**Hand-over note: visit to the gait laboratory**

The customer is a university gait laboratory that studies how walkers load the Achilles tendon. They want a soft ankle exosuit for both legs that helps push-off on a treadmill and reads the load in the left tendon through the skin. They and their partner clinics would take 10 sets a year.

What they need:

- **Help:** 30 N m at each ankle during push-off, at ankle speeds up to 300 degrees a second. One leg pushes at a time.
- **Freedom:** the ankle must move from 20 degrees toes up to 30 degrees toes down, and the wearer must be able to walk with the power off.
- **Safety:** the help may never exceed 60 N m. Drive power must also be cut when the toes pass 30 degrees down. Neither may depend on software.
- **Mass:** at most 3.5 kg worn below the thighs, shoes and tendon sensor included.
- **Room:** nothing more than 75 mm off the skin behind the calf, and no hard part there wider than 120 mm.
- **Dressing:** off the calf without tools.
- **Place:** indoors and dry, but sweaty.

What it must fit:

- **Legs:** about 126 mm across the calf at its widest, 300 mm above the ankle joint, and 98 mm just below the knee.
- **Shoes:** their own low work shoes. The heel is 90 mm wide and round, then straight-sided to 100 mm from the back. The sole's edge is about 40 mm high. The soles are cemented, and the shoes may not be taken apart.
- **Supply:** their waist pack, 24 V and 360 W, with a two-pole stop switch and CAN. It is not in our mass.

Cost aim: 12,000 euros a set to build, and no more than 3,000 euros of tooling for the whole product.

We are a small builder of research machines with a machine shop, printers and a sewing room. Our suppliers cover castings, mouldings, sheet work, extrusions, gears, heat treatment, coatings, springs and circuit boards.

**Design reasoning**

**1. Turn 30 N m into a pull on the heel**

The wearer's own shank and foot can carry the compression, so I need only tension behind the ankle. A hinged brace with side struts would have to line up with each wearer's ankle, and it would add mass.

I pull on a pin 107 mm behind the ankle joint. The cord leans slightly, so the true lever is about 104 mm when standing. 30 / 0.104 = 288 N, so I design for 300 N, with a proof load of 600 N. The lever is 80 mm with the toes fully up and 124 mm with them fully down. Over that range the heel travels 93 mm along the cord.

**2. Put the winch on the calf**

A winch at the waist would keep mass off the leg, but it needs a sheathed cable past the knee. With half a turn of bends and a friction of 0.1, only e^(-0.1π) = 73% of the pull arrives, and that share changes with every knee angle. On the calf the cord runs straight and its force can be measured. The price is mass on the swinging leg.

**3. Double the cord at the heel**

The cord leaves the drum, rounds a sheave in a block on the heel and returns to a load cell under the drive. Each strand carries half.

- The motor gives 0.5 N m, the gear 4 to 1 and the drum a 10 mm radius. 0.5 × 4 / 0.010 × 2 × 0.9 = 360 N at the heel.
- A single cord would get 180 N. It would need 8 to 1, which with the same 63-tooth ring leaves a 9-tooth sun with a root of 2.6 mm, too thin for its shaft.
- The 1.5 mm HMPE cord holds 2.3 kN and sees 220 N at the force cut-out. Its life in bending round the sheave must be tested, to set when it is renewed.
- The sheave's 625 bearing holds 670 N static and sees 440 N.

The drum winds 186 mm, or three turns. Its helical groove has two dead turns over the knot, three working turns, and two for the limit rider and run-down. An acetal guard keeps a slack cord in the groove.

**4. Nest the gear inside the motor**

The motor is a flat frameless one, 60 mm across. Sun, planets and ring have module 0.4 and 21, 21 and 63 teeth. Above its flange the ring gear is 29 mm across and reaches into the 30.2 mm bore of the rotor cup. The cover ends 58.5 mm from the chassis' underside, or 65 mm off the skin. Carrier flange and gears take 10.6 mm of depth; stacked on the motor instead, they would use up all of the 10 mm that is left under the limit.

Each planet's tooth carries 0.5 / (3 × 0.0042) = 40 N, about 80 MPa at its root, where case-hardened 16MnCr5 stands some 300 MPa bent both ways. The drum lies between two 688 bearings, so neither sees more than the cord's 220 N. There is no brake and no self-locking gear, so the wearer can pull the cord out with the power off.

**5. Stop too much force and too much cord**

The pack's 360 W is 15 A at 24 V, all for the leg that is pushing. That current could give 490 N, or 61 N m with the toes down, which is over the limit. Comparators on the load cell therefore shut the bridge at 440 N, or 55 N m at the longest lever.

A rider runs in the drum's empty groove and opens a normally closed switch at 30 degrees toes down. It holds the switch open while the rotor runs down. Both act on one enable line, without software.

**6. Hang the drive on the swell of the calf**

The wrap is two cones that meet at the widest place, 300 mm above the ankle. The upper one narrows upward by 8 degrees, so a downward pull wedges it on the calf. At 440 N the slope alone would need 440 / (2π × tan 8°) = 500 N round the band; friction on the foam lining shares this, but what is left for the flap and the skin to bear has to be tested.

A hook-and-loop flap closes the top. A lace with a dial closes the bottom and lifts off a hook. The drive screws to a printed plate, flat on one side and calf-shaped on the other, sewn to the band.

**7. Grip a finished shoe**

A plate under the heel would mean opening the sole. Instead, an open band of 3.42 mm S355 slides on from behind, is cemented to the sole's edge and takes four screws. A lug welded to it carries the pin 29 mm behind the sole, so that the front strand clears the collar with the toes up.

**8. Read the tendon**

A wave travels faster along a tighter tendon. A printed holder above the left heel carries a small tapper, and a silicone pad below it carries two accelerometers 10 mm apart. The soft pad keeps the taps in the holder from reaching them directly. An ultrasound probe would be heavier and dearer.

**9. Leads and heat**

- The power lead has two pins each way, at 8.5 A a pin, and crosses the knee in a slack bow. A saddle clamps it to the chassis.
- An inertial sensor sits on a strap over the instep. Its lead has a breakaway plug that parts at 8 N.
- A 25 mm fan draws air in on the right and over the motor and bridge. The room is dry, so the cover may have open vents.

**10. Make twenty drives a year**

- **Printed:** cover, back plate, sensor holder and stays. The tooling limit rules out a moulded cover with slanted vents on two sides.
- **Milled:** chassis, bracket, swivel, clevis and heel block, from aluminium with cutter-sized inside corners.
- **Turned:** housings, rotor cup, drum, guard and sheave.
- **Gears:** sun and planets hobbed and case-hardened, the sun's seats ground; ring wire-cut.
- **Laser cut:** lug, heel band, and cloth panels that are cones and so lie flat.
- **Moulded:** only the silicone pad, in one small mould.
- **Bought:** motor, bearings, load cell, encoder, switch, fan, cord, plugs and lace parts.

**11. Assemble and service**

1. Press the upper bearing into the drum housing. Fit the carrier with its planets, then key on the drum.
2. Fit guard, rider and chassis, then the bracket with switch and load cell.
3. Fit the board, motor housing, ring gear and stator.
4. Let the rotor down on two jacking screws. Its pilot enters its bearing before the magnets reach the stator.
5. Close the end cap and add the encoder.
6. Sew the wrap and screw the drive on.
7. Weld lug to band, paint, cement to the shoe, drill and screw. Pin on the block.
8. Reeve the cord and knot it so that the switch opens at this wearer's 30 degrees, less the spread that dressing trials show. Clamp the leads and close the cover.

For service, four screws free the cover. The fan's lead is long enough for it to lie beside the drive.

**12. Check against the brief**

| Target | Verdict |
|---|---|
| 30 N m | Met: 360 N × 0.104 m = 37 N m when standing. With the toes fully up the rated torque gives only 29 N m, so there the motor must give 0.5 × 30 / 29 = 0.52 N m, which 15 A allows. Each leg pushes at most half the time, so that heats the motor like a steady 0.52 × √0.5 = 0.37 N m; its heating under the cover is to be tested |
| 300 degrees a second | To be tested near upright, at about 4,200 rpm. Missed under load at full toes down: 5,000 rpm is about the motor's no-load speed on 24 V. A faster winding must be worked out; it takes more current and makes the run-on harder |
| 20 up, 30 down | Met by cord travel; collar clearance to be tested |
| Walking unpowered | To be tested: the drag of motor and gear |
| 60 N m limit | Met in steady pull, at 55 N m, only if cell, comparators and sheave together err by less than 9%: to be worked out. Overshoot to be tested; if it passes 60 N m, the trip must come down, but not below the 375 N that the help needs with the toes up |
| Power cut at 30 degrees | Open: the switch is set for each wearer, but a wrap put on 10 mm higher makes it open about 5 degrees late. The knot must be set early by the spread that dressing trials show |
| 3.5 kg | Met by estimate, about 3.0 kg; to be weighed |
| 75 and 120 mm | Met: 65 and 104 mm |
| Off without tools | Met: flap, lace hook, plugs and the ring on the heel pin |
| Legs and shoes | Met as drawn: the wrap is 127 and 99 mm inside, for 126 and 98 mm; the band fits the 90 mm heel and ends 98 mm from the back and 34 mm up |
| Sweat | Not shown: gears and carrier are bare steel behind open vents. Their protection and the board's must be worked out |
| Tendon load | To be tested: wave speed must be calibrated against load for each wearer |
| 24 V, 360 W | Met with one leg pushing: 0.52 N m takes 11.4 A, so at most 275 W, plus about 7 W for electronics; to be redone for the faster winding. The lead serves the two-pole stop and CAN |
| Cost and tooling | Not costed: a priced parts list must come before release. Printed covers, flat-cut cloth and a stock motor serve it; a broach for the ring gear might strain the tooling limit, so the ring is wire-cut, which is slower |

Still open:

- If the wrap sinks 10 mm, the limit opens about 5 degrees early and ends the help; the lining's grip must be bettered until the wrap stays put.

Trade-off I accept:

- The heel band weighs about 150 g, at the worst place on the leg.

**13. Tame the run-on and prove the heel band**

- Without a brake the rotor runs on after a trip, by an estimated 1.7 drum turns if the ankle gives way. That could carry a limp ankle some 25 degrees further. The cord must therefore carry a buffered stop that meets the eyelet's post just past 30 degrees; buffer and post have to be worked out for the rotor's jerk.
- Neither the heel band's welds nor its cement are proven in fatigue, so it is renewed with the shoe. How soon must come from a test: a band on such a shoe is pulled to 440 N, step after step, until it fails, and only a small part of that count is allowed.

None of the changes here and in the table is in the model that follows. Until the cord has its stop, the band its test, the knot its dressing trials and the 60 N m limit its error sum and overshoot test, nobody walks in the suit under power; the winding must be settled before motors are ordered.

design.py (build123d, millimetres) builds the pieces and their assembly, and ends with product, the parts list, where each made piece names the folder of its shop programs. Its other words: bodies: what moves as one, the first standing still; joins: how the copies of a body hold; joints: a tree, each at 0 in the pose drawn; stops: copies that meet at the end of a range; couples: gears, screws, belts and cables; followers: pushed along until they touch; cables: drawn only; order: each copy with the way it comes from, and how far; show: about six seconds of the product at work; stands: false if it is held, hung or bolted down; mounted: what a wall, door or bench holds; yearly: how many are made in a year; spec: the ratings, loads, sizes and flows of such a product; drives: what moves each axis; tools: tool points with their payload; tolerances: datums, sizes and fits that matter, by piece. Part 1 of 4:

FILE: design.py
"""Soft ankle exosuit: a winch on each calf pulls a cord round a block on the boot heel. A tendon sensor sits above the left ankle."""

import functools
import math

from build123d import *


# ---------------------------------------------------------------- the wearer
LEFT, RIGHT = -1, 1  # also the sign of x on that leg's outer side
SIDES = (LEFT, RIGHT)
HAND = {LEFT: "Left", RIGHT: "Right"}
STANCE = {LEFT: (-121, -1, 14), RIGHT: (150, 369, -5)}  # the heel's x and y, and how far the toe points out
SHANK_POSE = {LEFT: (-8.5, 11, -16), RIGHT: (8.5, -5.5, 3)}  # lean back, sway and twist
ANKLE_Y, ANKLE_Z, ANKLE_R = 78, 105, 33
TOES_DOWN, TOES_UP = 30, 20  # the ankle's range from standing upright
CALF_Y, CALF_Z, CALF_R = -7, 300, 68  # the wrap's axis, and its widest place above the ankle
# height above the ankle, half width, half depth, the middle's y, and its shift toward the other leg
LEG_ROWS = [(0, 32.5, 32.5, 0, 0), (22, 31.5, 32, 0, 0), (52, 30, 32, 0, 0), (85, 33, 34, 0, 0), (125, 37, 38, -1, 0), (175, 44, 44, -6, 0), (220, 50.5, 50.5, -7, 0), (260, 57, 57, -7, 0),
            (282, 60.4, 60.4, -7, 0), (297, 63, 63, -7, 0), (345, 57, 57, -7, 0), (401, 49, 49, -7, 0), (432, 53, 53, 1, 5), (520, 62, 62, 1, 5), (700, 80, 80, 1, 5)]
HEM, THIGH = LEG_ROWS[-3], LEG_ROWS[-1]
SHORTS_T = 1.5

# ---------------------------------------------------------------- boot: y runs forward from the heel
HEEL_R, OUTSOLE_T, SOLE_EDGE = 45, 14, 2.5
TOE_FLARE, FLARE_FROM, SOLE_L = 18, 160, 305  # the toe turns in
SOLE_PLAN = [(HEEL_R, 100), (46.5, 125), (50, 160), (52, 214), (46, 262), (30, 292)]  # half width and y, ahead of the heel's round and its straight sides
TOE_SPRING = (208, 15)  # where the sole leaves the floor, and how far at its tip
# the upper's last: y, half width, and the heights of its bottom, its widest line and its top; fullness above that line
LAST_ROWS = [(3.5, 4, 46, 52, 60, 2), (6, 14, 34, 52, 78, 2), (11, 23, 27, 52, 95, 1.9), (19, 31, 24, 53, 115, 1.8), (31, 37.5, 24, 55, 140, 1.8), (48, 41, 24, 57, 170, 2), (78, 42.5, 24, 60, 194, 2.2),
             (108, 44, 24, 58, 176, 2.3), (136, 47, 24, 55, 136, 2.2), (158, 49, 24, 52, 110, 2.2), (190, 49.5, 24, 48, 91, 2.3), (222, 49, 25, 48, 82, 2.5), (258, 44, 28, 50, 78, 2.6), (283, 33, 33, 52, 73, 2.4),
             (296, 19, 39, 53, 66, 2.2), (301, 6, 47, 53, 58, 2)]
LAST_MIDDLE, LAST_REACH, UPPER_T, TONGUE_SUNK = (152, 52), (46, 149, 44), 3.5, 1.5  # the walls grow inward about this y and z, in step with the last's reach from there
MIDSOLE_LINE = [(-5, 41), (15, 41), (30, 44), (55, 51), (85, 49), (125, 39), (180, 34), (250, 36), (330, 48)]  # y and z of its top edge
COLLAR_LINE = [(0, 112), (25, 111), (55, 105), (80, 103), (105, 109), (130, 121), (170, 132)]
FOOT_LINE = [(0, 108), (22, 101), (42, 92), (60, 93), (85, 97), (115, 104), (140, 119), (330, 130)]
COLLAR_PAD = [(20, 105), (31, 103), (47, 100), (70, 97), (92, 99), (112, 106)]  # y and z along each pad; the heel's roll lies between the two
COLLAR_PAD_SIZE, COLLAR_PAD_PROUD = (6.5, 4), 1.5
THROAT, TONGUE_TOP = [(105, 30), (208, 10)], 133
EYELET_YS, EYELET_EDGE, BOOT_LACE_D = (141, 156, 176, 198), 5, 2.5
BOOT_SEAM, SEAM_W, SEAM_DEEP = ((30, 44), (19, 98)), 1, 0.6  # y and z of its ends, round the heel counter
TREAD_W, TREAD_DEEP, TREAD_PITCH = 3.5, 3.5, 26

# ---------------------------------------------------------------- heel band, block and instep strap
BAND_T, BAND_END, BAND_KNEE = 3.42, 98, 33
BAND_TOP, BAND_BOTTOM = (34, 28), (11.5, 5.5)  # heights of its edges, at the back and at the ends
BAND_SCREW_ZS, BAND_SCREW_ANGLE, BAND_SCREW_Y = (11.5, 19), 73, 86  # the rear pair bites into the outsole, the front pair into the midsole
BAND_SCREW, BAND_PILOT = (4.2, 25), 3
LUG_T, LUG_ROOT, LUG_TENON, LUG_R = 6.35, (13, 33.5), (20, 26), 6.5
LUG_NOSE = (9.5, 1.5)  # distance behind the pin, and radius: a slack block falls back onto it
LUG_BUSH = (5, 7, 5)  # ISO 3547
BAND_HOLE, BAND_SLOT = 4.5, (LUG_T + 0.15, LUG_TENON[1] - LUG_TENON[0] + 0.15)
PIN_Y, PIN_Z = -29, 39  # so far back that the front strand clears the heel roll with the toes fully up
PIN_D, PIN_L, PIN_HOLE, PIN_END = 5, 20, 1.2, 2.9  # ISO 2341 B
BLOCK_W, BLOCK_GAP, BLOCK_RISE, BLOCK_R, BLOCK_FOOT_R, BLOCK_TIP, BLOCK_TIP_R = 15.5, 7.2, 31, 11, 5.5, 45, 4
BLOCK_ROOF = 3.5  # the cheeks are bevelled toward the tip
BLOCK_WEB, BLOCK_SLOT = 9, 25.4  # the web's underside above the pin; the sheave's slot, whose ends keep a slack cord in the groove
CORD_D, SHEAVE_PITCH_D, SHEAVE_D, SHEAVE_W, SHEAVE_GROOVE = 1.5, 19.5, 22, 6, 4  # braided HMPE, 2.3 kN
SPLICE_D, SPLICE_L = 2.4, 35
SHIM = (PIN_D, 10, 1)  # DIN 988
INSTEP_Y, INSTEP_TILT, INSTEP_W, WEBBING = 121, 27, 42, 1.5
INSTEP_PATH = [(45.5, 19, 0), (54, 70, 60), (41, 104, 34), (19, 117, 30)]  # one half: across, up, bend radius
INSTEP_FLARE = (9, 9, 3, 0)  # of the flat that follows each corner: the strap spreads toward the ball of the foot
IMU_SIZE, IMU_FLANGE, IMU_STITCHES = (20, 24, 7), (34, 1.5), (1.6, 5, 3)  # case; length and thickness of its sew-on flange; its holes: size, pitch and number a side

# ---------------------------------------------------------------- calf wrap; a tier is a cone: height, radius there, and slope
UPPER, GIRDLE = (CALF_Z, CALF_R, -8), (CALF_Z, CALF_R, 9)
CLOTH, LINER = 1.5, 3
WRAP_TOP, WRAP_LOW, WRAP_TIP, WRAP_SPAN, WRAP_SKEW = 400, 220, 167, (-177, 177), 10
# outlines on the wrap: degrees round from the back toward the outer side, and height
BAND_WINDOW = [(-40, 290), (-58, 314), (-62, 344), (-100, 346), (-114, 290)]
LINER_WINDOW = [(-38, 290), (-58, 315), (-85, 319), (-104, 316), (-114, 290)]
GIRDLE_WINDOWS = [[(-40, 310), (-57, 282), (-88, 272), (-106, 274), (-114, 310)], [(-16, 208), (-28, 241), (-88, 219), (-88, 208)], [(36, 208), (48, 241), (108, 219), (108, 208)]]
POINT_OUTLINE = [(-35, 232), (-21, 197), (-4.5, WRAP_TIP), (4.5, WRAP_TIP), (21, 197), (35, 232)]
PATCH_OUTLINE = [(-32, 298), (-34, 243), (-27, 223), (27, 223), (34, 243), (32, 298)]
TAB_SPAN, TAB_HEIGHTS, TAB_BEVEL = (42, 176), (303, 392), [(32, 332), (50, 362), (86, 396), (86, 406), (32, 406)]
FLAP_SPAN, TAPE_SPAN, TAPE_HEIGHTS = (160, 262), (186, 258), (306, 389)  # the tab's free end, and the hook and loop tapes under it
SHIN_SPAN, SHIN_HEIGHTS, TONGUE_SPAN, TONGUE_LOW = (108, 250), (222, 297), (112, 250), 184
BINDING_W, PULL_SPAN, PULL_HEIGHTS = 6, (252, 264), (345, 369)
PATCH_BAND_SPAN, PATCH_BAND_HEIGHTS = (-28, 28), (248, 266)
SIDE_TAPE_SPAN, SIDE_TAPE_HEIGHTS = (46, 58), (240, 298)
TAB_HEM_SPAN, PATCH_HEM_SPAN = (TAB_SPAN[0], FLAP_SPAN[0] - 1), (-25, 25)  # bindings along their lower edges
DIAL_AT, DIAL_D, DIAL_H = (-15, 281), 21, 7
LACE_D, LACE_Z, LACE_GAP = 0.8, 264, 4  # the lace's two strands
GUIDE_ANGLES, GUIDE_SIZE, HOOK_ANGLE, HOOK_H = (-38, -80), (4, 7.5, 2.4), -118, 4

# ---------------------------------------------------------------- drive: x across, y up the calf, z away from it, the origin on the drum's axis under the chassis
DRIVE_Z, DRIVE_LIFT = 346.5, 2
# cover: a crowned face, a crowned facet above its shoulder, flanks that spread toward the calf, and a skirt that tucks in to the back plate
COVER_ROWS = [(0, 44, 48), (13, 52, 49), (62, 44, 50)]  # height, half width, top
COVER_BOTTOM, COVER_ARCH_R, COVER_CORNERS = -36, 200, (9, 12)  # radii of the lower and the upper corners
COVER_H, CROWN_R, SHOULDER_Y, FACET_ANGLE, FACET_R = 58.5, 130, 27, 38, 165
COVER_WALL, COVER_EDGE_R = 2, 4
VENTS, VENT_AT, VENT_PITCH, VENT_L, VENT_W = 7, (50.5, 4, 23), 4.8, 12, 2.7
VENT_SLANT, VENT_RAKE = 30, 35  # the slots slant down toward the calf, and open toward the rear
FAN_SIZE, FAN_T, FAN_BORE, FAN_HUB, FAN_AT, FAN_SOCKET = 25, 10, 22.6, 14, (35, 19.5, 25), (29.4, 2)  # it draws in at the vents
LIP_T, LIP_L = 1.6, 3  # the cover's hood over the bracket
SCOOP_ROWS = [(57, -34, 8, -10, 19.5), (53.5, -37.4, 5, -10.5, 17.5), (48, -38.5, 3.7, -12.5, 14.5), (42, -38.7, 3.1, -15, 10), (39, -38.7, 2, -16, 5)]  # height; middle and half axis across; the same up the calf
SCOOP_WALL = 1.2
# everything under the cover
FAN_LOOP = [(41, 0, 22), (43, -13, 17), (42, -26, 19), (41, -29, 31), (41, -24, 42), (41, -11, 45), (41, 1, 42), (42, 1, 33), (38, -7, 27)]  # 130 mm of lead: the cover lifts off and lies beside the drive
FENCE_AT, FENCE_T = (34.5, -18, 19), 1.6  # the free corner of the rib that keeps that loop away from the cord
PLATE_W, PLATE_Y, PLATE_R, PLATE_T = 78, (-32, 43), (10, 14), 3
TAIL_W, TAIL_Y = 38, -40
MOUNT_PITCH, MOUNT_Y = 60, 4
INSERT_L, INSERT_HOLE = 6, 5.6  # M4 heat-set insert
SEAM_XS, STITCHES, STITCH_PITCH, STITCH_D = (13, 22), 9, 8, 2  # where the back plate is sewn to the wrap
MOUNTS = [(i * MOUNT_PITCH / 2, MOUNT_Y + j * MOUNT_PITCH / 2) for i in SIDES for j in SIDES]
POST_SIZE, POST_R, POST_H, POST_YS, POST_STEP = (8, 15), 1.5, 8.5, (-9, 22), 3.7  # each post takes a cover screw and a board screw
POSTS = [(i * (PLATE_W - POST_SIZE[0]) / 2, y) for i in SIDES for y in POST_YS]
BOARD_HOLES = [(i * 34.5, y + POST_STEP) for i in SIDES for y in POST_YS]
COVER_SCREWS = [(i, y - POST_STEP) for i in SIDES for y in POST_YS]
COVER_SCREW_Z, COVER_SEAT = 5, 42.5
CHASSIS_WINDOW_AT, CHASSIS_WINDOW = (0, 29), (40, 12)
DRUM_BEARING, SUN_BEARING, PILOT_BEARING, SHEAVE_BEARING = (8, 16, 5, 10.6), (6, 13, 5, 8.2), (3, 7, 3, 4.3), (5, 16, 5, 8.5)  # 688, 686, 683, 625: bore, outside, width, inner ring
DRUM_SEAT, SUN_SEAT, PILOT_SEAT = (bearing[1] - 0.01 for bearing in (DRUM_BEARING, SUN_BEARING, PILOT_BEARING))  # light press fits: more would take up the play
SHEAVE_SEAT = SHEAVE_BEARING[1] - 0.02  # N6, pressed in with retaining compound: this ring turns under the load, and its grip holds the sheave off the cheek
DRUM_JOURNAL, SUN_JOURNAL, PILOT_JOURNAL = (bearing[0] - 0.01 for bearing in (DRUM_BEARING, SUN_BEARING, PILOT_BEARING))  # ground slip fits, so that nothing is pressed through the balls
END_PLAY = 0.2  # of the drum and of the sun shaft, so that no stack of lengths can clamp a bearing
DRUM_Z, DRUM_L, DRUM_PITCH_D, DRUM_D, DRUM_HUB = 6, 17.8, 20, 19.9, (10.2, 0.5)
GROOVE_PITCH, GROOVE_TIP, GROOVE_ANGLE, LAND_R = 1.9, 1.05, 45, 0.15  # open flanks and round lands: the cord meets no edge as it runs on
KNOT_Z, KNOT_D, KNOT_DEEP, KNOT_SLOT = 3.2, 4.5, 4.5, (2, 3.2)  # the cord is knotted to the wearer's length and hooked into a pocket through the housing's slot; two dead turns cover it
KEY_W, KEY_L, KEY_SUNK = 2, 14, 1.2  # DIN 6885 A
CLIP_GROOVE, CLIP_T, CLIP_ROOM, SHAFT_END = (7.6, 0.9), 0.8, 14.4, -0.7  # DIN 471
TOWER_D, TOWER_BORE, TOWER_TOP, SPIGOT_D, SPIGOT_TOP, TOWER_SCREW_R, CORD_SLOT = 40, 26, 26, 26.4, 30, 17, 9.5
GUARD_BORE, GUARD_GAP, GUARD_GAP_ANGLE, GUARD_SCREW_L = 21.8, 10, -30, 8
# Travel limit: a rider runs in the drum's empty groove, ahead of the cord; its cam opens a switch at 30 degrees toes down and holds it open while the rotor runs down
RIDER_ANGLE, RIDER_W, RIDER_SLOT, RIDER_PLAY = GUARD_GAP_ANGLE - 90, 5.2, 5.4, 0.06
RIDER_BODY, RIDER_CAM, RIDER_FINGER = (13.3, 19.5, 8.3), (21.8, 2.6), (9.4, 2)  # radii, and depth under the tooth; radius and length of the dwell; radius of the end and thickness
RIDER_PIN, RIDER_PIN_AT = (2.5, 24), (16.4, 2)  # ISO 2338; radius, and height of its foot
RIDER_POCKET, RIDER_FLOOR, GUARD_SLOT = (9.7, 8.4), 0.8, (7, 7.5)  # its room in the chassis; width and lower end of its way through the guard
SWITCH_AT, SWITCH_SIZE, SWITCH_BELOW, SWITCH_PITCH = (28.8, 0, 18), (12.8, 6.5, 5.8), 1.5, 6.5  # subminiature microswitch, 13 x 6; it stands upright on the rider's radius
SWITCH_HINGE, SWITCH_LEVER, SWITCH_ROLLER_R, SWITCH_LIFT, SWITCH_SWING, SWITCH_PLUNGER = (-5.4, 5.3), (9, 0.3, 3.2), 1.3, 12.5, 10.5, (-1.5, 1.6)
SWITCH_TAG, SWITCH_TAG_PITCH, SWITCH_POST, SWITCH_LEAD = (0.5, 3.5, 1.2), 5.08, (6, 3.4), (-28, -18, 20)
MODULE, SUN_TEETH, PLANET_TEETH, PLANETS, BACKLASH = 0.4, 21, 21, 3, 0.04
RING_TEETH = SUN_TEETH + 2 * PLANET_TEETH
RATIO = 1 + RING_TEETH / SUN_TEETH
ORBIT_R = MODULE * (SUN_TEETH + PLANET_TEETH) / 2
CASE = round(0.2 * MODULE, 2)  # depth of the gears' case: the teeth keep a tough core to their tips
CARRIER_D, CARRIER_Z, CARRIER_TOP = 23, 30.4, 33.8
PLANET_W, PLANET_PLAY, PLANET_BUSH = 5.5, 0.15, (3, 4.5, 5)
PLANET_COLLAR, PLANET_TENON, PLANET_JOURNAL = (6, 0.4), (3, 3.2), PLANET_BUSH[0] - 0.015  # the pin is pressed in up to its collar, which is the planet's thrust face
GUIDE_D, GUIDE_Z = 3.3, 20.5  # the sun's pilot is in its bearing before the magnets reach the stator
RETAINER_T, RETAINER_D, RETAINER_BORE = 0.91, 27.3, 9.8
RING_D, RING_FLANGE, RING_FROM, RING_RECESS = 29, 1.5, 34, (27.5, 1)
MOTOR_D, MOTOR_STACK, MOTOR_ENDS, MOTOR_BORE, ROTOR_D, ROTOR_BORE, ROTOR_L, MOTOR_SLOTS, MOTOR_POLES, STACK_Z = 60, 10, 4.5, 43, 41.8, 33, 14, 18, 20, 33
HOUSING_D, HOUSING_FLOOR, HOUSING_TOP, HOUSING_LEDGE_D = 64, 1.5, 49.5, 58.2
EAR_AT, EAR_ANGLE, EAR_R, EAR_T = 33.6, 30, 3, 5
WIRE_NOTCH, WIRE_Z = (13, 5.5), 45.6  # the stator drops in with its leads
MOTOR_PLUG, MOTOR_PLUG_AT, MOTOR_PLUG_PITCH = (5, 11.5, 14), (-38.5, 4, 24), 3.5
CUP_BORE, CUP_WEB_Z, CUP_SEAT_D, CUP_RIM, JACK_R = 30.2, 41.7, 7, (35.5, 1), 12.5
SUN_BEARING_Z, CAP_T, CAP_PILOT, CAP_HUB_D, CAP_TOP, CAP_VENT = 45.4, 1.5, 1, 23, 53, (21, 12)
MAGNET, ENCODER_T, ENCODER_SCREW_R = (4, 2), 1, 9
BOARD_T, BOARD_W, BOARD_Y, BOARD_NECK, BOARD_NOTCH_X = 1.6, 76, (-20, 42), (50, 29), 4.5
SENSOR_PORT_X, LEAD_NOTCH, SENSOR_LEAD_D = 29, (6, 14.5), 2  # a port on each side: the leads take the one on the leg's outer side, and the other notch drains the cover
GROMMET, GROMMET_Y = (4, 6.3, 9, 2, 1.5), COVER_BOTTOM + COVER_WALL / 2  # bore, neck, flange, groove, lip; both sensor leads pass it
JAW_AT, JAW_POST_W, JAW_SPAN, JAW_H, JAW_T, JAW_CHANNEL = (22.6, -29), 6, (-3.5, 10.2), 3, 4.76, (4.6, 1.6)  # two jaws on a post of the chassis squeeze those leads by a fifth
PHASE_PADS, THERMISTOR_PORT, ENCODER_PORT, FAN_PORT = [(-31.1, 6.4 + k * 5.2) for k in (-1, 0, 1)], (-25, -5), (32.3, 1), (34.4, -10.9)
LIMIT_PORT = (-33.9, FAN_PORT[1])  # like the fan's, at the board's free edge, outside the motor
HEADER_X, HEADER_Y, HEADER_SIZE, PLUG_SIZE = 17, 34.5, (15.7, 9.9, 7.4), (13, 40, 5.8)  # Micro-Fit 3.0, 2 x 4
PLUG_DEPTH, LATCH, LATCH_Z = 7, (4, 7, 1.2), 5.3
SADDLE_Y, SADDLE_W, SADDLE_T, SADDLE_TOP, SADDLE_PITCH, SADDLE_GAP = 38, 23, 4.76, 21.6, 18, 0.5  # it squeezes the plug's boot onto a post of the chassis
# anchor bracket, swivel and load cell
BRACKET_Y, BRACKET_T, BRACKET_SCREWS = -23, 8, [(-15, -27), (15, -27)]
SWIVEL_Y, SWIVEL_Z, SWIVEL_W, SWIVEL_T, SWIVEL_DROP, SWIVEL_SEAT, SWIVEL_RANGE = -47, 7, 26, 7, 9, (14, 3.5), 8
TRUNNION = (4, 6, 7, 3)  # shoulder screw: shoulder's diameter and length, head's diameter and height
EYELET_Y, EYELET_Z, EYELET_D, EYELET_BORE, EYELET_POST = -37, 16.5, 6, 3, (10, 4, 23)  # in line with the loaded turns, 2 to 3.5, which leave within 2.5 degrees of their groove
CELL_SIZE, CELL_OFF = (16.5, 19, 6.7), 2.4  # miniature S-beam, M3 at both ends
CLEVIS_SIZE, CLEVIS_GAP, CLEVIS_BASE, CLEVIS_PIN_AT = (10, 13, 6.35), 4.5, 4.5, 9.7
CLEVIS_PIN, E_CLIP = (3, 12), (2.3, 6, 0.6)  # DIN 6799: groove, outside, thickness

# ---------------------------------------------------------------- tendon sensor, round the left ankle
SENSOR_TURN, SENSOR_Z, SKIN_Y, HOLDER_LIFT = 4, 56, -32, 2.3  # the holder stands off the skin, on the tapper's tip and the pad
HOLDER_SIZE, HOLDER_CHIN, HOLDER_TUNNEL = (25, 13, 36), 2, 8  # the strap runs through the block, so far behind its face
HOLDER_POST, HOLDER_RIBS = (6, 9), (1.4, 4, 4.5, 6)  # diameter and place across; the ribs between the posts: height, width, pitch, number
TAPPER_SIZE, TAPPER_TIP_R, TAPPER_TIP_Z = (11, 7, 18), 2, 6
PAD_SIZE, PAD_SQUEEZE, PICKUP_SIZE, PICKUP_PITCH = (22, 26, 9), 0.3, (5, 6), 10
PRONG_D, PRONG_L, PRONG_AT = 4, 22, (6.5, -2.3)  # two fingers of the holder inside the pad press it onto the tendon
STAY_ANGLE, STAY_AT, STAY_SIZE, STAY_END, STAY_Z = 62, 32.7, (8, 4.5, 72), (13, 11), 54
STRAP_W, STRAP_T, STRAP_FRONT, STRAP_LAP, STRAP_TAPE_T = 32, 3, 33.5, 20, 0.75  # a padded cuff; its ends lap over the shin on hook-and-loop tape
STRAP_BEND, STRAP_CORNERS = 9, [(25.4, -32.6, 30), (40.3, -4.3, 30)]  # behind the holder; then across, forward and bend radius on either side of a stay
STRAP_SHIN = (30.5, 26)  # across and bend radius
ANKLE_BAND, ANKLE_BAND_HEIGHTS, ANKLE_BAND_SPAN = (73, 35.5, 4), (72.2, 90), (75, 285)
POD_AT, POD_SIZE, POD_BOOT = (62, 146, 44.5, 10), (21, 15, 94), 32  # round from the back, height, radius of the skin, slope
YELLOW_CLIP_AT, BLUE_CLIP_AT = (66, 299, 63, 0), (-42, 184, 45.6, 8.5)
CELL_PLUG, CELL_PLUG_AT = (6, 22), {LEFT: (-56, 226, 63, 9), RIGHT: (84, 222, 59, 9)}
FOOT_PLUG, LEAD_CLIP, LEAD_CLIP_RISE = (5, 16), (7, 7, 4.5), 16
FOOT_PLUG_AT = {LEFT: (CLOTH, 51, 249), RIGHT: (0, 100, 262)}  # lift, angle toward the outer side, and height
THIGH_PLUG, LEAD_PLUG_AT, POD_PLUG_AT = (15, 44), 15, 32  # where the leads part from those of the waist pack

# ---------------------------------------------------------------- cords and leads: angle round from the back, radius and height
TURNS_ON_DRUM, LEAD_D = {LEFT: 2.5, RIGHT: 3.5}, 8
KNEE_SLACK = [(15, 67, 480), (-8, 74, 530), (-22, 80, 570), (-6, 80, 612)]  # on the thigh: the bow that takes up the knee's bend and the wrap's sinking
CELL_LOOP = {LEFT: [(-32, 87, 286), (-53, 87, 262)], RIGHT: [(31, 84, 282), (52, 79, 262), (74, 70, 248)]}
CELL_RETURN = {LEFT: [(-64, 66, 202), (-75, 66, 211), (-72, 70, 250), (-52, 73, 282)], RIGHT: [(92, 63, 197), (103, 65, 207), (93, 70, 252), (70, 72, 282)]}
FOOT_LOOP = [(28, 166, 113), (40, 138, 120), (47, 108, 123)]  # on the boot: outward, forward and up
FOOT_LEAD = {LEFT: [(-95, 52, 42), (-130, 56, 68), (-112, 55, 100), (-68, 50, 128), (-60, 60, 170), (-46, 69, 215)], RIGHT: [(128, 44, 52), (132, 42, 95), (118, 50, 147), (108, 68, 208)]}
FOOT_TAIL = {LEFT: [(-43, 73, 285)], RIGHT: [(90, 73, 292), (66, 74, 291), (44, 77, 292)]}
POD_LEAD = [(68, 77, 258), (77, 84, 295), (81, 85, 337), (71, 78, 381), (52, 70, 418), (37, 67, 455), (45, 70, 510), (66, 78, 565), (48, 80, 615)]
TAPPER_WIRE = [(0, 40, 84), (-25, 44, 80), (-50, 42, 92), (-120, 48, 100), (-160, 50, 106)]
TAPPER_LEAD = [(-178, 51, 118), (-185, 58, 170), (-200, 72, 230), (-222, 77, 300), (-235, 72, 370), (-246, 64, 430), (-256, 71, 500), (-275, 80, 560), (-305, 82, 615)]
PICKUP_WIRE = [(-8, 44, 20), (-26, 46, 26), (-28, 48, 52), (-40, 44, 82), (-120, 46, 96), (-180, 47, 96), (-245, 47, 100), (-278, 48, 91)]
YELLOW_LEAD = [(56, 71, 274), (32, 70, 250), (22, 70, 252), (27, 72, 275), (50, 74, 315), (56, 68, 370), (48, 62, 425), (43, 60, 470), (38, 67, 540), (36, 76, 615)]
BLUE_LEAD = [(-50, 48, 160), (-85, 50, 168), (-110, 70, 225), (-170, 75, 280), (-228, 73, 350), (-255, 63, 430), (-275, 64, 490), (-300, 70, 550), (-318, 77, 615)]


def sind(angle):
    return math.sin(math.radians(angle))


def cosd(angle):
    return math.cos(math.radians(angle))


def tand(angle):
    return math.tan(math.radians(angle))


def polar(radius, angles):
    return [(radius * cosd(a), radius * sind(a)) for a in angles]


UP = (Align.CENTER, Align.CENTER, Align.MIN)
DOWN = (Align.CENTER, Align.CENTER, Align.MAX)
TOWER_SCREWS = polar(TOWER_SCREW_R, range(0, 360, 90))
EARS = polar(EAR_AT, (EAR_ANGLE, 180 - EAR_ANGLE, 180 + EAR_ANGLE, -EAR_ANGLE))
CAP_VENTS = polar(CAP_VENT[0], range(0, 360, 60))
ENCODER_SCREWS = polar(ENCODER_SCREW_R, (90, 270))
PLANET_ANGLES = [k * 360 / PLANETS for k in range(PLANETS)]
DRUM_TOP = DRUM_Z + DRUM_L + END_PLAY
FLOOR_TOP = TOWER_TOP + HOUSING_FLOOR
PLANET_Z = CARRIER_TOP + PLANET_COLLAR[1] + PLANET_PLAY
RETAINER_Z = PLANET_Z + PLANET_W + PLANET_PLAY
RING_TOP = RETAINER_Z + RING_RECESS[1]
ROTOR_Z = STACK_Z - (ROTOR_L - MOTOR_STACK) / 2
SUN_TOP = SUN_BEARING_Z + SUN_BEARING[2]
SUN_SHOULDER = CARRIER_TOP + END_PLAY
SUN_FROM = SUN_SHOULDER + 0.3
CORD_X = DRUM_PITCH_D / 2
BOARD_TOP = POST_H + BOARD_T
HEADER_PEGS = [(HEADER_X + k * 2.35, HEADER_Y - 4.6) for k in SIDES]
PLUG_Z = BOARD_TOP + HEADER_SIZE[2] / 2
BOOT_H = 2 * (PLUG_Z - POST_H)
SADDLE_AT = (HEADER_X, SADDLE_Y + SADDLE_T / 2)
SADDLE_SCREWS = [(HEADER_X + k * SADDLE_PITCH / 2, SADDLE_AT[1]) for k in SIDES]
JAW_SCREWS = [(side * JAW_AT[0], JAW_AT[1]) for side in SIDES]
JACK_HOLES = polar(JACK_R, (0, 180))  # two M3 screws let the rotor down against the magnets' pull, and lift it out
BLOCK_STOP = math.degrees(math.asin((BLOCK_WEB - LUG_NOSE[1]) / LUG_NOSE[0]))  # back from upright
LEVER = ANKLE_Y - PIN_Y
WINCH_RATIO = 2 * LEVER / CORD_X  # turns of the drum for one of the ankle
POD_TOP = POD_SIZE[2] / 2 + POD_BOOT - 1
BLOCK_SWING, SWIVEL_SWING = 0.8, 0.17  # of the ankle's turn, to stay in line with the cord


# ================================================================ ways of building
def blend(rows, count):
    """Rows at even steps, on curves through the given ones that never overshoot them."""
    steps = [math.hypot(b[0] - a[0], max(abs(v - u) for u, v in zip(a[1:], b[1:]))) for a, b in zip(rows, rows[1:])]
    rates = [[(v - u) / h for u, v in zip(a, b)] for a, b, h in zip(rows, rows[1:], steps)]
    slopes = [rates[0], *([2 * p * q / (p + q) if p * q > 0 else 0 for p, q in zip(a, b)] for a, b in zip(rates, rates[1:])), rates[-1]]
    for i in range(count):
        s, k = i * sum(steps) / (count - 1), 0
        while k < len(steps) - 1 and s > steps[k]:
            s, k = s - steps[k], k + 1
        t, h = s / steps[k], steps[k]
        yield [(1 + 2 * t) * (1 - t) ** 2 * a + t * (1 - t) ** 2 * h * p + t * t * (3 - 2 * t) * b + t * t * (t - 1) * h * q for a, b, p, q in zip(rows[k], rows[k + 1], slopes[k], slopes[k + 1])]


def lofted(sections):
    with BuildPart() as body:
        loft(sections)
    return body.part


def closed(points):
    return Face(Wire([Edge.make_spline(points, periodic=True, parameters=list(range(len(points) + 1)))]))


def chamfered(profile):
    """The corners (radius, z) of a turned section that is given as (diameter, z) or (diameter, z, chamfer)."""
    corners, out = [Vector(p[0] / 2, p[1]) for p in profile], []
    for k, (p, here) in enumerate(zip(profile, corners)):
        near = (corners[k - 1], corners[(k + 1) % len(corners)])
        out += [here + (other - here).normalized() * p[2] for other in near] if len(p) > 2 else [here]
    return [(v.X, v.Y) for v in out]


def turned(profile):
    with BuildPart() as blank:
        with BuildSketch(Plane.XZ):
            Polygon(*chamfered(profile), align=None)
        revolve(axis=Axis.Z)
    return blank.part


def gear(teeth, tip, root, thinner):
    """An involute outline of 20 degrees, with a tooth on +x; tip and root are measured from the pitch circle."""
    pitch = MODULE * teeth / 2
    base = pitch * cosd(20)
    involute = lambda r: math.degrees(math.sqrt((r / base) ** 2 - 1) - math.acos(base / r)) if r > base else 0
    half = lambda r: 90 / teeth - math.degrees(thinner / 2 / pitch) + involute(pitch) - involute(r)
    low, high, step = pitch - root, pitch + tip, 360 / teeth
    start = max(low, base)
    at = lambda r, a: (r * cosd(a), r * sind(a))
    edges = []
    for a in (k * step for k in range(teeth)):
        for way in SIDES:
            edges.append(Edge.make_three_point_arc(*(at(r, a + way * half(r)) for r in (start, 0.6 * start + 0.4 * high, high))))
            if low < start:
                edges.append(Edge.make_line(*(at(r, a + way * half(r)) for r in (low, start))))
        edges.append(Edge.make_three_point_arc(*(at(high, a + k * half(high)) for k in (-1, 0, 1))))
        edges.append(Edge.make_three_point_arc(*(at(low, a + b) for b in (half(low), step / 2, step - half(low)))))
    outline = Face(Wire(edges))
    return outline if outline.normal_at().Z > 0 else -outline


def uncut(profile, tips):
    """A gear's turned section that leaves the tips of its teeth alone, but for the chamfer at their ends."""
    return [(d + 1, z, *(size + 0.5 for size in edge)) if d == tips else (d, z, *edge) for d, z, *edge in profile]


def strap(path, thick, width):
    """A band that stands on a path of (x, y, bend radius), which is its inner face; the path runs anticlockwise."""
    inner, bends = [Vector(p[:2]) for p in path], [p[2] for p in path[1:-1]]
    out = [(b - a).normalized().rotate(Axis.Z, -90) for a, b in zip(inner, inner[1:])]
    outer = [p + thick * (a + b) / (1 + a.dot(b)) for p, a, b in zip(inner, out[:1] + out, out + out[-1:])]
    with BuildPart() as band:
        with BuildSketch():
            with BuildLine():
                FilletPolyline(*inner, radius=bends)
                FilletPolyline(*outer, radius=[bend + thick for bend in bends])
                for end in (0, -1):
                    Line(inner[end], outer[end])
            make_face()
        extrude(amount=width / 2, both=True)
    return band.part


# ================================================================ the wearer and the boots
def make_leg(side):
    oval = lambda z, wide, deep, y, x: closed([(wide * sind(a) - side * x, y + deep * cosd(a), z) for a in range(0, 360, 20)])
    with BuildPart() as leg:
        loft([oval(*row) for row in blend(LEG_ROWS, 42)])
        Sphere(ANKLE_R)
    return leg.part


def make_shorts():
    (low, r0, *_), (high, r1, *_) = HEM, THIGH
    return turned([(2 * r0, low), (2 * (r0 + SHORTS_T), low), (2 * (r1 + SHORTS_T), high), (2 * r1, high)])


def toe_in(y, side):
    return -side * TOE_FLARE * max(0, (y - FLARE_FROM) / (SOLE_L - FLARE_FROM)) ** 1.5


def sole_plan(side):
    """A round heel and straight sides for the band, and a toe that turns in."""
    edge = [*SOLE_PLAN, (0, SOLE_L), *((-x, y) for x, y in reversed(SOLE_PLAN))]
    with BuildSketch() as plan:
        with BuildLine():
            ThreePointArc((-HEEL_R, HEEL_R), (0, 0), (HEEL_R, HEEL_R))
            for k in SIDES:
                Line((k * HEEL_R, HEEL_R), (k * HEEL_R, SOLE_PLAN[0][1]))
            Spline(*((x + toe_in(y, side), y) for x, y in edge), tangents=((0, 1), (0, -1)))
        make_face()
    return plan.sketch


def above_tread(lift):
    """All that lies higher than this over the sole's underside, which rises toward the toe."""
    start, rise = TOE_SPRING
    with BuildPart() as room:
        with BuildSketch(Plane.YZ):
            with BuildLine():
                flat = Line((-5, lift), (start, lift))
                TangentArc(flat @ 1, (SOLE_L + 5, lift + rise), tangent=flat % 1)
                Polyline((SOLE_L + 5, lift + rise), (SOLE_L + 5, ANKLE_Z), (-5, ANKLE_Z), flat @ 0)
            make_face()
        extrude(amount=2 * HEEL_R, both=True)
    return room.part


def last_section(y, half, low, mid, top, n, side, inset):
    sx, sy, sz = (1 - inset / reach for reach in LAST_REACH)
    (y0, z0), points = LAST_MIDDLE, []
    for a in range(-90, 270, 15):
        high, power = (top - mid, n) if sind(a) > 0 else (mid - low, 3)
        f = (abs(cosd(a)) ** power + abs(sind(a)) ** power) ** (-1 / power)
        points.append((toe_in(y, side) + sx * half * f * cosd(a), y0 + sy * (y - y0), z0 + sz * (mid + high * f * sind(a) - z0)))
    return closed(points)


@functools.cache
def last(side, inset=0):
    return lofted([last_section(*row, side, inset) for row in blend(LAST_ROWS, 40)])


def last_row(y):
    return min(blend(LAST_ROWS, 900), key=lambda row: abs(row[0] - y))


def last_width(y, z):
    """Half the upper's width at a place on its side."""
    _, half, _, mid, top, n = last_row(y)
    return half * (1 - ((z - mid) / (top - mid)) ** n) ** (1 / n)


def last_height(x, y):
    """The upper's height at a place on the instep."""
    _, half, _, mid, top, n = last_row(y)
    return mid + (top - mid) * (1 - (abs(x) / half) ** n) ** (1 / n)


def throat(side, gap):
    """The opening between the facings, which the tongue fills."""
    (y0, r0), (y1, r1) = THROAT
    with BuildPart() as opening:
        with BuildSketch(Plane.XY.offset(LAST_MIDDLE[1])) as plan:
            Polygon(*((toe_in(y, side) + k * (r - gap), y - gap) for k, y, r in ((-1, y0, r0), (1, y0, r0), (1, y1, r1), (-1, y1, r1))), align=None)
            fillet(plan.vertices().group_by(Axis.Y)[-1], r1 / 2)
        extrude(amount=2 * ANKLE_Z)
    return opening.part


def eyelets(side, k):
    """The lace's holes in one facing."""
    (y0, r0), (y1, r1) = THROAT
    across = [(r0 + (r1 - r0) * (y - y0) / (y1 - y0) + EYELET_EDGE, y) for y in EYELET_YS]
    return [Vector(toe_in(y, side) + k * x, y, last_height(x, y)) for x, y in across]


def above(line):
    """All that lies above a line in the boot's side view."""
    with BuildPart() as room:
        with BuildSketch(Plane.YZ):
            with BuildLine():
                Spline(*line)
                Polyline(line[-1], (line[-1][0], 2 * ANKLE_Z), (line[0][0], 2 * ANKLE_Z), line[0])
            make_face()
        extrude(amount=2 * HEEL_R, both=True)
    return room.part


def make_foot(side):
    with BuildPart() as foot:
        add(last(side, UPPER_T + 0.2))
        add(above(FOOT_LINE), mode=Mode.SUBTRACT)
        with Locations((0, ANKLE_Y, ANKLE_Z)):
            Sphere(ANKLE_R + 0.1, mode=Mode.SUBTRACT)
    return foot.part


def make_boot_upper(side):
    with BuildPart() as seams:
        with BuildSketch(Plane.YZ):
            SlotArc(Edge.make_line(*BOOT_SEAM), SEAM_W)
        extrude(amount=2 * HEEL_R, both=True)
        add(last(side, SEAM_DEEP), mode=Mode.SUBTRACT)
    with BuildPart() as upper:
        add(last(side))
        add(above(COLLAR_LINE), mode=Mode.SUBTRACT)
        add(heel_roll())
        add(last(side, UPPER_T), mode=Mode.SUBTRACT)
        add(throat(side, 0), mode=Mode.SUBTRACT)
        add(seams.part, mode=Mode.SUBTRACT)
        with Locations(*(hole for k in SIDES for hole in eyelets(side, k))):
            Cylinder(BOOT_LACE_D / 2 + 0.3, 6 * UPPER_T, mode=Mode.SUBTRACT)
    return upper.part


def make_boot_tongue(side):
    with BuildPart() as tongue:
        add(last(side, TONGUE_SUNK))
        add(throat(side, 0.2), mode=Mode.INTERSECT)
        add(last(side, UPPER_T), mode=Mode.SUBTRACT)
        with BuildSketch(Plane.XZ):
            with Locations((0, TONGUE_TOP)):
                RectangleRounded(2 * THROAT[0][1], TONGUE_TOP, THROAT[0][1] - 5, align=(Align.CENTER, Align.MAX))
        extrude(amount=-SOLE_L, mode=Mode.INTERSECT)
    return tongue.part


def padding(points):
    with BuildPart() as pad:
        with BuildLine():
            seam = Spline(*points)
        with BuildSketch(Plane(seam @ 0, x_dir=(0, 0, 1), z_dir=seam % 0)):
            Ellipse(*COLLAR_PAD_SIZE)
        sweep(path=seam)
    return pad.part


def collar_seam(k):
    return [(k * (last_width(y, z) + COLLAR_PAD_PROUD), y, z) for y, z in COLLAR_PAD]


def make_collar_pad(k):
    with BuildPart() as pad:
        add(padding(collar_seam(k)))
        add(last(k, -0.1), mode=Mode.SUBTRACT)
    return pad.part


def heel_roll():
    x, y, z = collar_seam(1)[0]
    back = next(row[0] for row in blend(LAST_ROWS, 900) if row[4] > z) - COLLAR_PAD_PROUD
    return padding([(0.4 - x, y - 0.4, z), (0, back, z), (x - 0.4, y - 0.4, z)])


def band_screws(radius):
    """The places of the heel band's screws, their z pointing out of the sole."""
    heel = [Pos(0, HEEL_R, BAND_SCREW_ZS[0]) * Rot(0, 0, k * BAND_SCREW_ANGLE) for k in SIDES]
    side = [Pos(0, BAND_SCREW_Y, BAND_SCREW_ZS[1]) * Rot(0, 0, k * 90) for k in SIDES]
    return [place * Rot(90, 0, 0) * Pos(0, 0, radius) for place in heel + side]


def make_midsole(side):
    with BuildPart() as sole:
        extrude(sole_plan(side), amount=ANKLE_Z / 2 + 5)
        add(above_tread(OUTSOLE_T), mode=Mode.INTERSECT)
        add(above(MIDSOLE_LINE), mode=Mode.SUBTRACT)
        add(last(side, -0.2), mode=Mode.SUBTRACT)
        add(instep_band(3 * WEBBING), mode=Mode.SUBTRACT)  # the arch, where the strap tucks in
        with Locations(*band_screws(HEEL_R)[2:]):
            Cylinder(BAND_PILOT / 2, 2 * BAND_SCREW[1], mode=Mode.SUBTRACT)  # drilled through the band's holes
    return sole.part


def make_outsole(side):
    with BuildPart() as grooves:
        with BuildSketch():
            with Locations((0, 6.5 * TREAD_PITCH)):
                with GridLocations(0, TREAD_PITCH, 1, 11):
                    Rectangle(4 * HEEL_R, TREAD_W)
            with Locations((0, HEEL_R)):
                with PolarLocations(HEEL_R * 0.75, 4, 218, 104, endpoint=True):
                    Rectangle(HEEL_R * 0.7, TREAD_W)
        extrude(amount=2 * OUTSOLE_T)
        add(above_tread(TREAD_DEEP), mode=Mode.SUBTRACT)
    with BuildPart() as sole:
        extrude(sole_plan(side), amount=3 * OUTSOLE_T)
        fillet(sole.edges().group_by(Axis.Z)[0], SOLE_EDGE)
        add(above_tread(0), mode=Mode.INTERSECT)
        add(above_tread(OUTSOLE_T), mode=Mode.SUBTRACT)
        add(grooves.part, mode=Mode.SUBTRACT)
        add(instep_band(3 * WEBBING), mode=Mode.SUBTRACT)
        with Locations(*band_screws(HEEL_R)[:2]):
            Cylinder(BAND_PILOT / 2, 2 * BAND_SCREW[1], mode=Mode.SUBTRACT)  # drilled through the band's holes
    return sole.part


ON_INSTEP = Pos(0, INSTEP_Y, 0) * Rot(90 - INSTEP_TILT, 0, 0)
INSTEP_CORNERS = INSTEP_PATH + [(-x, y, bend) for x, y, bend in reversed(INSTEP_PATH)]


def instep_flats():
    """The strap's inner face between its rolls, each as a point and the normal that points away from the boot; z runs back across the strap."""
    flats = []
    for a, b, flare in zip(INSTEP_CORNERS, INSTEP_CORNERS[1:], INSTEP_FLARE + INSTEP_FLARE[-2::-1]):
        out = Vector(b[1] - a[1], a[0] - b[0]).normalized()
        flats.append((Vector(*a[:2]), out * cosd(flare) + Vector(0, 0, sind(flare))))
    return flats


def instep_arch(lift):
    """All that lies within the strap's inner face, or so far outside it."""
    low = INSTEP_PATH[0][1]
    with BuildPart() as arch:
        with Locations((0, low)):
            Box(4 * HEEL_R, 2 * ANKLE_Z, INSTEP_W, align=(Align.CENTER, Align.MIN, Align.CENTER))
        for point, normal in instep_flats():
            split(bisect_by=Plane(point + lift * normal, z_dir=normal), keep=Keep.BOTTOM)
        for x, y, bend in INSTEP_CORNERS[1:-1]:
            across = arch.edges().filter_by(lambda edge: abs(edge.center().Z) < 0.1 and edge.length < 2 * INSTEP_W)
            fillet(min(across, key=lambda edge: (edge.center() - Vector(x, y)).length), bend + lift)
    return arch.part


def instep_band(thick, place=ON_INSTEP):
    with BuildPart() as band:
        add(place * instep_arch(thick))
        add(place * instep_arch(0), mode=Mode.SUBTRACT)
    return band.part


def make_instep_strap():
    return instep_band(WEBBING, Location())


def make_imu():
    """The thread passes through the holes in its flange."""
    (length, thick), (d, pitch, count) = IMU_FLANGE, IMU_STITCHES
    with BuildPart() as case:
        Box(*IMU_SIZE, align=UP)
        fillet(case.edges().filter_by(Axis.Z), 4)
        chamfer(case.edges().group_by(Axis.Z)[-1], 1)
        with BuildSketch():
            RectangleRounded(IMU_SIZE[0], length, 3)
            with GridLocations(pitch, (length + IMU_SIZE[1]) / 2, count, 2):
                Circle(d / 2, mode=Mode.SUBTRACT)
        extrude(amount=thick)
    return case.part


# ================================================================ heel hardware
def band_view():
    """The band seen from the side."""
    with BuildSketch() as view:
        Polygon((-BAND_T - 1, BAND_BOTTOM[0]), (BAND_KNEE, BAND_BOTTOM[1]), (BAND_END, BAND_BOTTOM[1]), (BAND_END, BAND_TOP[1]), (HEEL_R, BAND_TOP[1]), (-BAND_T - 1, BAND_TOP[0]), align=None)
        fillet(view.vertices().group_by(Axis.X)[-1], 6)
    return view.sketch


def make_heel_band():
    """Built as it lies on the boot."""
    with BuildPart() as band:
        with BuildSketch():
            for radius, mode in ((HEEL_R + BAND_T, Mode.ADD), (HEEL_R, Mode.SUBTRACT)):
                with Locations((0, HEEL_R + BAND_END)):
                    SlotCenterToCenter(2 * BAND_END, 2 * radius, rotation=90, mode=mode)
        extrude(amount=BAND_TOP[0])
        extrude(Plane.YZ * band_view(), amount=2 * HEEL_R, both=True, mode=Mode.INTERSECT)
        with Locations((0, 0, sum(LUG_TENON) / 2)):
            Box(BAND_SLOT[0], 4 * BAND_T, BAND_SLOT[1], mode=Mode.SUBTRACT)
        with Locations(*band_screws(HEEL_R)):
            Cylinder(BAND_HOLE / 2, 4 * BAND_T, mode=Mode.SUBTRACT)
    return band.part


def make_heel_lug():
    """Flat: x is the boot's y, y its z. The tenon locates it in the band, and a 3 mm fillet weld down each side of its root carries the pull."""
    low, high = LUG_TENON
    with BuildPart() as lug:
        with BuildSketch():
            with Locations((PIN_Y, PIN_Z)):
                Circle(LUG_R)
            with Locations((PIN_Y - LUG_NOSE[0], PIN_Z)):
                Circle(LUG_NOSE[1])
            with Locations((-BAND_T, LUG_ROOT[0])):
                Rectangle(3, LUG_ROOT[1] - LUG_ROOT[0], align=(Align.MAX, Align.MIN))
            make_hull()
            with Locations((-BAND_T, low)):
                Rectangle(BAND_T - 0.15, high - low, align=(Align.MIN, Align.MIN))
            with Locations((PIN_Y, PIN_Z)):
                Circle(LUG_BUSH[1] / 2, mode=Mode.SUBTRACT)
        extrude(amount=LUG_T)
    return lug.part


def tangent_run(circles):
    """The outline round circles (y, radius) that lie in a row on the y axis."""
    with BuildSketch() as outline:
        for (y0, r0), (y1, r1) in zip(circles, circles[1:]):
            s = (r0 - r1) / (y1 - y0)
            c = math.sqrt(1 - s * s)
            Polygon((r0 * c, y0 + r0 * s), (r1 * c, y1 + r1 * s), (-r1 * c, y1 + r1 * s), (-r0 * c, y0 + r0 * s), align=None)
        for y, r in circles:
            with Locations((0, y)):
                Circle(r)
    return outline.sketch


def block_cheek():
    return tangent_run([(0, BLOCK_FOOT_R), (BLOCK_RISE, BLOCK_R), (BLOCK_TIP, BLOCK_TIP_R)])


def block_gap():
    with BuildSketch(Plane.YZ) as gap:
        with Locations((BLOCK_RISE, 0)):
            RectangleRounded(BLOCK_SLOT, BLOCK_GAP, 3.3)
    return gap.sketch


def block_fork():
    with BuildSketch(Plane.XZ) as fork:
        RectangleRounded(3 * BLOCK_R, BLOCK_GAP, 3.3)
    return fork.sketch


def make_heel_block():
    """z along the pins, y up the cord. The strands pass on either side of the bridge at its tip."""
    with BuildPart() as block:
        extrude(block_cheek(), amount=BLOCK_W / 2, both=True)
        extrude(block_gap(), amount=2 * BLOCK_R, both=True, mode=Mode.SUBTRACT)
        extrude(block_fork(), amount=BLOCK_WEB, both=True, mode=Mode.SUBTRACT)
        with Locations((0, 0), (0, BLOCK_RISE)):
            Cylinder(PIN_D / 2, 2 * BLOCK_W, mode=Mode.SUBTRACT)
        with BuildSketch(Plane.YZ):
            with Locations(*((BLOCK_TIP + BLOCK_TIP_R, k * BLOCK_W / 2) for k in SIDES)):
                RegularPolygon(BLOCK_ROOF, 4)
        extrude(amount=BLOCK_R, both=True, mode=Mode.SUBTRACT)
    return block.part


SHEAVE_LIP = (SHEAVE_W - SHEAVE_BEARING[2]) / 2
SHEAVE = [(SHEAVE_BEARING[1] - 1.4, 0), (SHEAVE_D, 0, 0.2), (SHEAVE_D, SHEAVE_W, 0.2), (SHEAVE_SEAT, SHEAVE_W, 0.3), (SHEAVE_SEAT, SHEAVE_LIP), (SHEAVE_BEARING[1] - 1.4, SHEAVE_LIP)]

def make_sheave():
    with BuildPart() as sheave:
        add(turned(SHEAVE))
        with BuildSketch(Plane.XZ):
            with Locations(((SHEAVE_PITCH_D - CORD_D) / 2 + SHEAVE_D / 4, SHEAVE_W / 2)):
                SlotOverall(SHEAVE_D / 2, SHEAVE_GROOVE)
        revolve(axis=Axis.Z, mode=Mode.SUBTRACT)
    return sheave.part


def make_clevis_pin():
    d = PIN_D - 0.015
    with BuildPart() as pin:
        add(turned([(0, -PIN_L), (d, -PIN_L, 0.6), (d, 0), (8, 0), (8, 1.6, 0.6), (0, 1.6)]))
        with Locations(Location((0, 0, PIN_END - PIN_L), (90, 0, 0))):
            Cylinder(PIN_HOLE / 2, 2 * PIN_D, mode=Mode.SUBTRACT)
    return pin.part


def make_r_clip():
    wire, loop, tip = 1, 4, 6
    grip = (PIN_D + wire) / 2
    with BuildPart() as clip:
        with BuildLine() as path:
            Line((0, -tip), (0, 3 * loop))
            a = CenterArc((loop, 3 * loop), loop, 180, -250)
            b = TangentArc(a @ 1, (grip * cosd(35), grip * sind(35)), tangent=a % 1)
            c = RadiusArc(b @ 1, (grip * cosd(35), -grip * sind(35)), grip)
        with BuildSketch(Plane((0, -tip, 0), z_dir=(0, 1, 0))):
            Circle(wire / 2)
        sweep(path=path.line, transition=Transition.ROUND)
    return clip.part


def make_cotter_ring():
    with BuildPart() as ring:
        with Locations((5.2, 0, 0)):
            Torus(5.5, 0.3)
    return ring.part


# ================================================================ calf wrap
def on_tier(tier, lift, azimuth, z):
    """A point of the wrap, about its own axis."""
    z0, r0, slope = tier
    r = r0 + (z - z0) * tand(slope) + lift / cosd(slope)
    return Vector(r * sind(azimuth), -r * cosd(azimuth), z)


def stencil(tier, corners, side):
    """An outline on the wrap, drawn out from its axis."""
    middle = side * (min(a for a, _ in corners) + max(a for a, _ in corners)) / 2
    plane = Plane((0, 0, 0), x_dir=(cosd(middle), sind(middle), 0), z_dir=(sind(middle), -cosd(middle), 0))
    with BuildPart() as prism:
        with BuildSketch(plane) as shape:
            Polygon(*((on_tier(tier, 0, side * a - middle, z).X, z) for a, z in corners), align=None)
            fillet(shape.vertices(), 4)
        extrude(amount=2 * CALF_R, dir=plane.z_dir)
    return prism.part


def panel_face(tier, lift, span, heights, side=RIGHT, windows=(), outline=None):
    """The outer face of a cloth panel: a cone, so that it can be cut flat."""
    start = min(side * a for a in span)
    face = Face.revolve(Edge.make_line(*(on_tier(tier, lift, start, z) for z in heights)), span[1] - span[0], Axis.Z)
    for corners in windows:
        face = face.cut(stencil(tier, corners, side)).faces()[0]
    return face.intersect(stencil(tier, outline, side)).faces()[0] if outline else face


def panel(thick, *shape, **more):
    face = panel_face(*shape, **more)
    with BuildPart() as cloth:
        thicken(face, amount=thick, normal_override=-Vector(face.center().X, face.center().Y, 0))
    return cloth.part


def make_upper_band(side):
    return panel(CLOTH, UPPER, 0, WRAP_SPAN, (CALF_Z, WRAP_TOP), side, [BAND_WINDOW])


def make_upper_liner(side):
    return panel(LINER, UPPER, -CLOTH, WRAP_SPAN, (CALF_Z + 0.5, WRAP_TOP), side, [LINER_WINDOW])


def make_girdle(side):
    return panel(CLOTH, GIRDLE, 0, WRAP_SPAN, (WRAP_LOW, CALF_Z - 0.3), side, GIRDLE_WINDOWS)


def make_girdle_liner(side):
    return panel(LINER, GIRDLE, -CLOTH, WRAP_SPAN, (WRAP_LOW + 1, CALF_Z - 0.8), side, GIRDLE_WINDOWS)


def make_closure_tab(side):
    return panel(CLOTH, UPPER, CLOTH, TAB_SPAN, TAB_HEIGHTS, side, [TAB_BEVEL])


def centred(span):
    return [a - sum(span) / 2 for a in span]


def make_closure_flap():
    """Sewn onto the tab's end, it reaches across the band's opening."""
    return panel(CLOTH, UPPER, 2 * CLOTH, centred(FLAP_SPAN), TAB_HEIGHTS)


def make_flap_tape(lift):
    return panel(CLOTH / 2, UPPER, lift, centred(TAPE_SPAN), TAPE_HEIGHTS)


def make_binding():
    return panel(CLOTH, UPPER, CLOTH, WRAP_SPAN, (WRAP_TOP - BINDING_W, WRAP_TOP))


def make_tab_hem():
    return panel(CLOTH, UPPER, 2 * CLOTH, centred(TAB_HEM_SPAN), (TAB_HEIGHTS[0], TAB_HEIGHTS[0] + BINDING_W))


def make_patch_hem():
    low = min(z for _, z in PATCH_OUTLINE)
    return panel(CLOTH, GIRDLE, 2 * CLOTH, PATCH_HEM_SPAN, (low, low + BINDING_W))


def make_pull_tab():
    return panel(CLOTH, UPPER, 3 * CLOTH, centred(PULL_SPAN), PULL_HEIGHTS)


def make_calf_patch():
    return panel(CLOTH, GIRDLE, CLOTH, (-45, 45), (WRAP_LOW, CALF_Z), outline=PATCH_OUTLINE)


def make_patch_band():
    return panel(CLOTH, GIRDLE, 2 * CLOTH, PATCH_BAND_SPAN, PATCH_BAND_HEIGHTS)


def make_side_tape():
    return panel(CLOTH, GIRDLE, CLOTH, centred(SIDE_TAPE_SPAN), SIDE_TAPE_HEIGHTS)


def make_shin_panel():
    return panel(CLOTH, GIRDLE, CLOTH, centred(SHIN_SPAN), SHIN_HEIGHTS)


def make_wrap_point():
    return panel(CLOTH, GIRDLE, 0, (-45, 45), (WRAP_TIP - 5, WRAP_LOW - 0.2), outline=POINT_OUTLINE)


def make_shin_tongue():
    return panel(CLOTH, GIRDLE, 0, centred(TONGUE_SPAN), (TONGUE_LOW, WRAP_LOW - 0.2))


def make_dial():
    with BuildPart() as dial:
        add(turned([(0, 0), (DIAL_D - 3, 0), (DIAL_D - 3, 2), (DIAL_D, 2), (DIAL_D, DIAL_H, 1.2), (DIAL_D - 7, DIAL_H), (DIAL_D - 8, DIAL_H - 0.6), (0, DIAL_H - 0.6)]))
        with PolarLocations(DIAL_D / 2 + 0.4, 14):
            Cylinder(1.1, 2 * DIAL_H, mode=Mode.SUBTRACT)
    return dial.part


def make_lace_guide():
    with BuildPart() as guide:
        Box(*GUIDE_SIZE, align=UP)
        chamfer(guide.edges().group_by(Axis.Z)[-1], 0.3)
        with Locations(*(Location((0, k * LACE_GAP / 2, GUIDE_SIZE[2] / 2), (0, 90, 0)) for k in SIDES)):
            Cylinder(LACE_D, 2 * GUIDE_SIZE[0], mode=Mode.SUBTRACT)
    return guide.part


def make_lead_clip():
    """The foot sensor's lead snaps into it, just above the breakaway plug."""
    with BuildPart() as clip:
        Box(*LEAD_CLIP, align=UP)
        chamfer(clip.edges().group_by(Axis.Z)[-1], 1)
        with Locations((0, 0, FOOT_PLUG[0] / 2)):
            Cylinder(SENSOR_LEAD_D / 2, 2 * LEAD_CLIP[1], rotation=(90, 0, 0), mode=Mode.SUBTRACT)
            Box(0.7 * SENSOR_LEAD_D, 2 * LEAD_CLIP[1], LEAD_CLIP[2], align=UP, mode=Mode.SUBTRACT)
    return clip.part


def make_lace_hook():
    """The slack lace is lifted off it to open the girdle."""
    neck, head = LACE_GAP - LACE_D, LACE_GAP + 3
    return turned([(0, 0), (head, 0), (head, 1), (neck, 1), (neck, HOOK_H - 1.2), (head, HOOK_H - 1.2), (head, HOOK_H, 0.6), (0, HOOK_H)])


# ================================================================ drive
DRIVE_ON_CALF = Pos(on_tier(UPPER, 0, 0, DRIVE_Z)) * Rot(90 + UPPER[2], 0, 0) * Pos(0, 0, DRIVE_LIFT)


def cover_section(z, half, top, inset=0):
    """A level section of the cover: straight sides, and an arched top."""
    half, top, bottom, arch = half - inset, top - inset, COVER_BOTTOM + inset, COVER_ARCH_R - inset
    corner = top - arch + math.sqrt(arch ** 2 - half ** 2)
    with BuildSketch(Plane.XY.offset(z)) as section:
        with BuildLine():
            Polyline((-half, corner), (-half, bottom), (half, bottom), (half, corner))
            ThreePointArc((half, corner), (0, top), (-half, corner))
        make_face()
        for level, radius in zip((bottom, corner), COVER_CORNERS):
            fillet([v for v in section.vertices() if abs(v.Y - level) < 0.01], radius - inset)
    return section.sketch


def cover_roof(inset):
    """The face and the facet, which meet in the shoulder."""
    with BuildPart() as roof:
        for tilt, radius, half, mode in ((0, CROWN_R, COVER_H, Mode.ADD), (FACET_ANGLE, FACET_R, COVER_H + 5, Mode.INTERSECT)):
            edge = math.sqrt((radius - inset) ** 2 - half ** 2) - radius
            with BuildSketch(Plane((0, SHOULDER_Y, COVER_H), x_dir=(1, 0, 0), z_dir=(0, -cosd(tilt), sind(tilt)))):
                with BuildLine():
                    ThreePointArc((-half, edge), (0, -inset), (half, edge))
                    Polyline((half, edge), (half, -radius), (-half, -radius), (-half, edge))
                make_face()
            extrude(amount=2 * half, both=True, mode=mode)
    return roof.part


def cover_body(inset):
    """The cover's outside, or the room within its wall."""
    with BuildPart() as body:
        loft([cover_section(*row, inset) for row in COVER_ROWS], ruled=True)
        add(cover_roof(inset), mode=Mode.INTERSECT)
        roof = body.faces().filter_by(lambda f: f.normal_at().Z > 0.5)
        fillet([edge for edge in roof.edges() if sum(edge in face.edges() for face in roof) == 1], COVER_EDGE_R - inset)
    return body.part
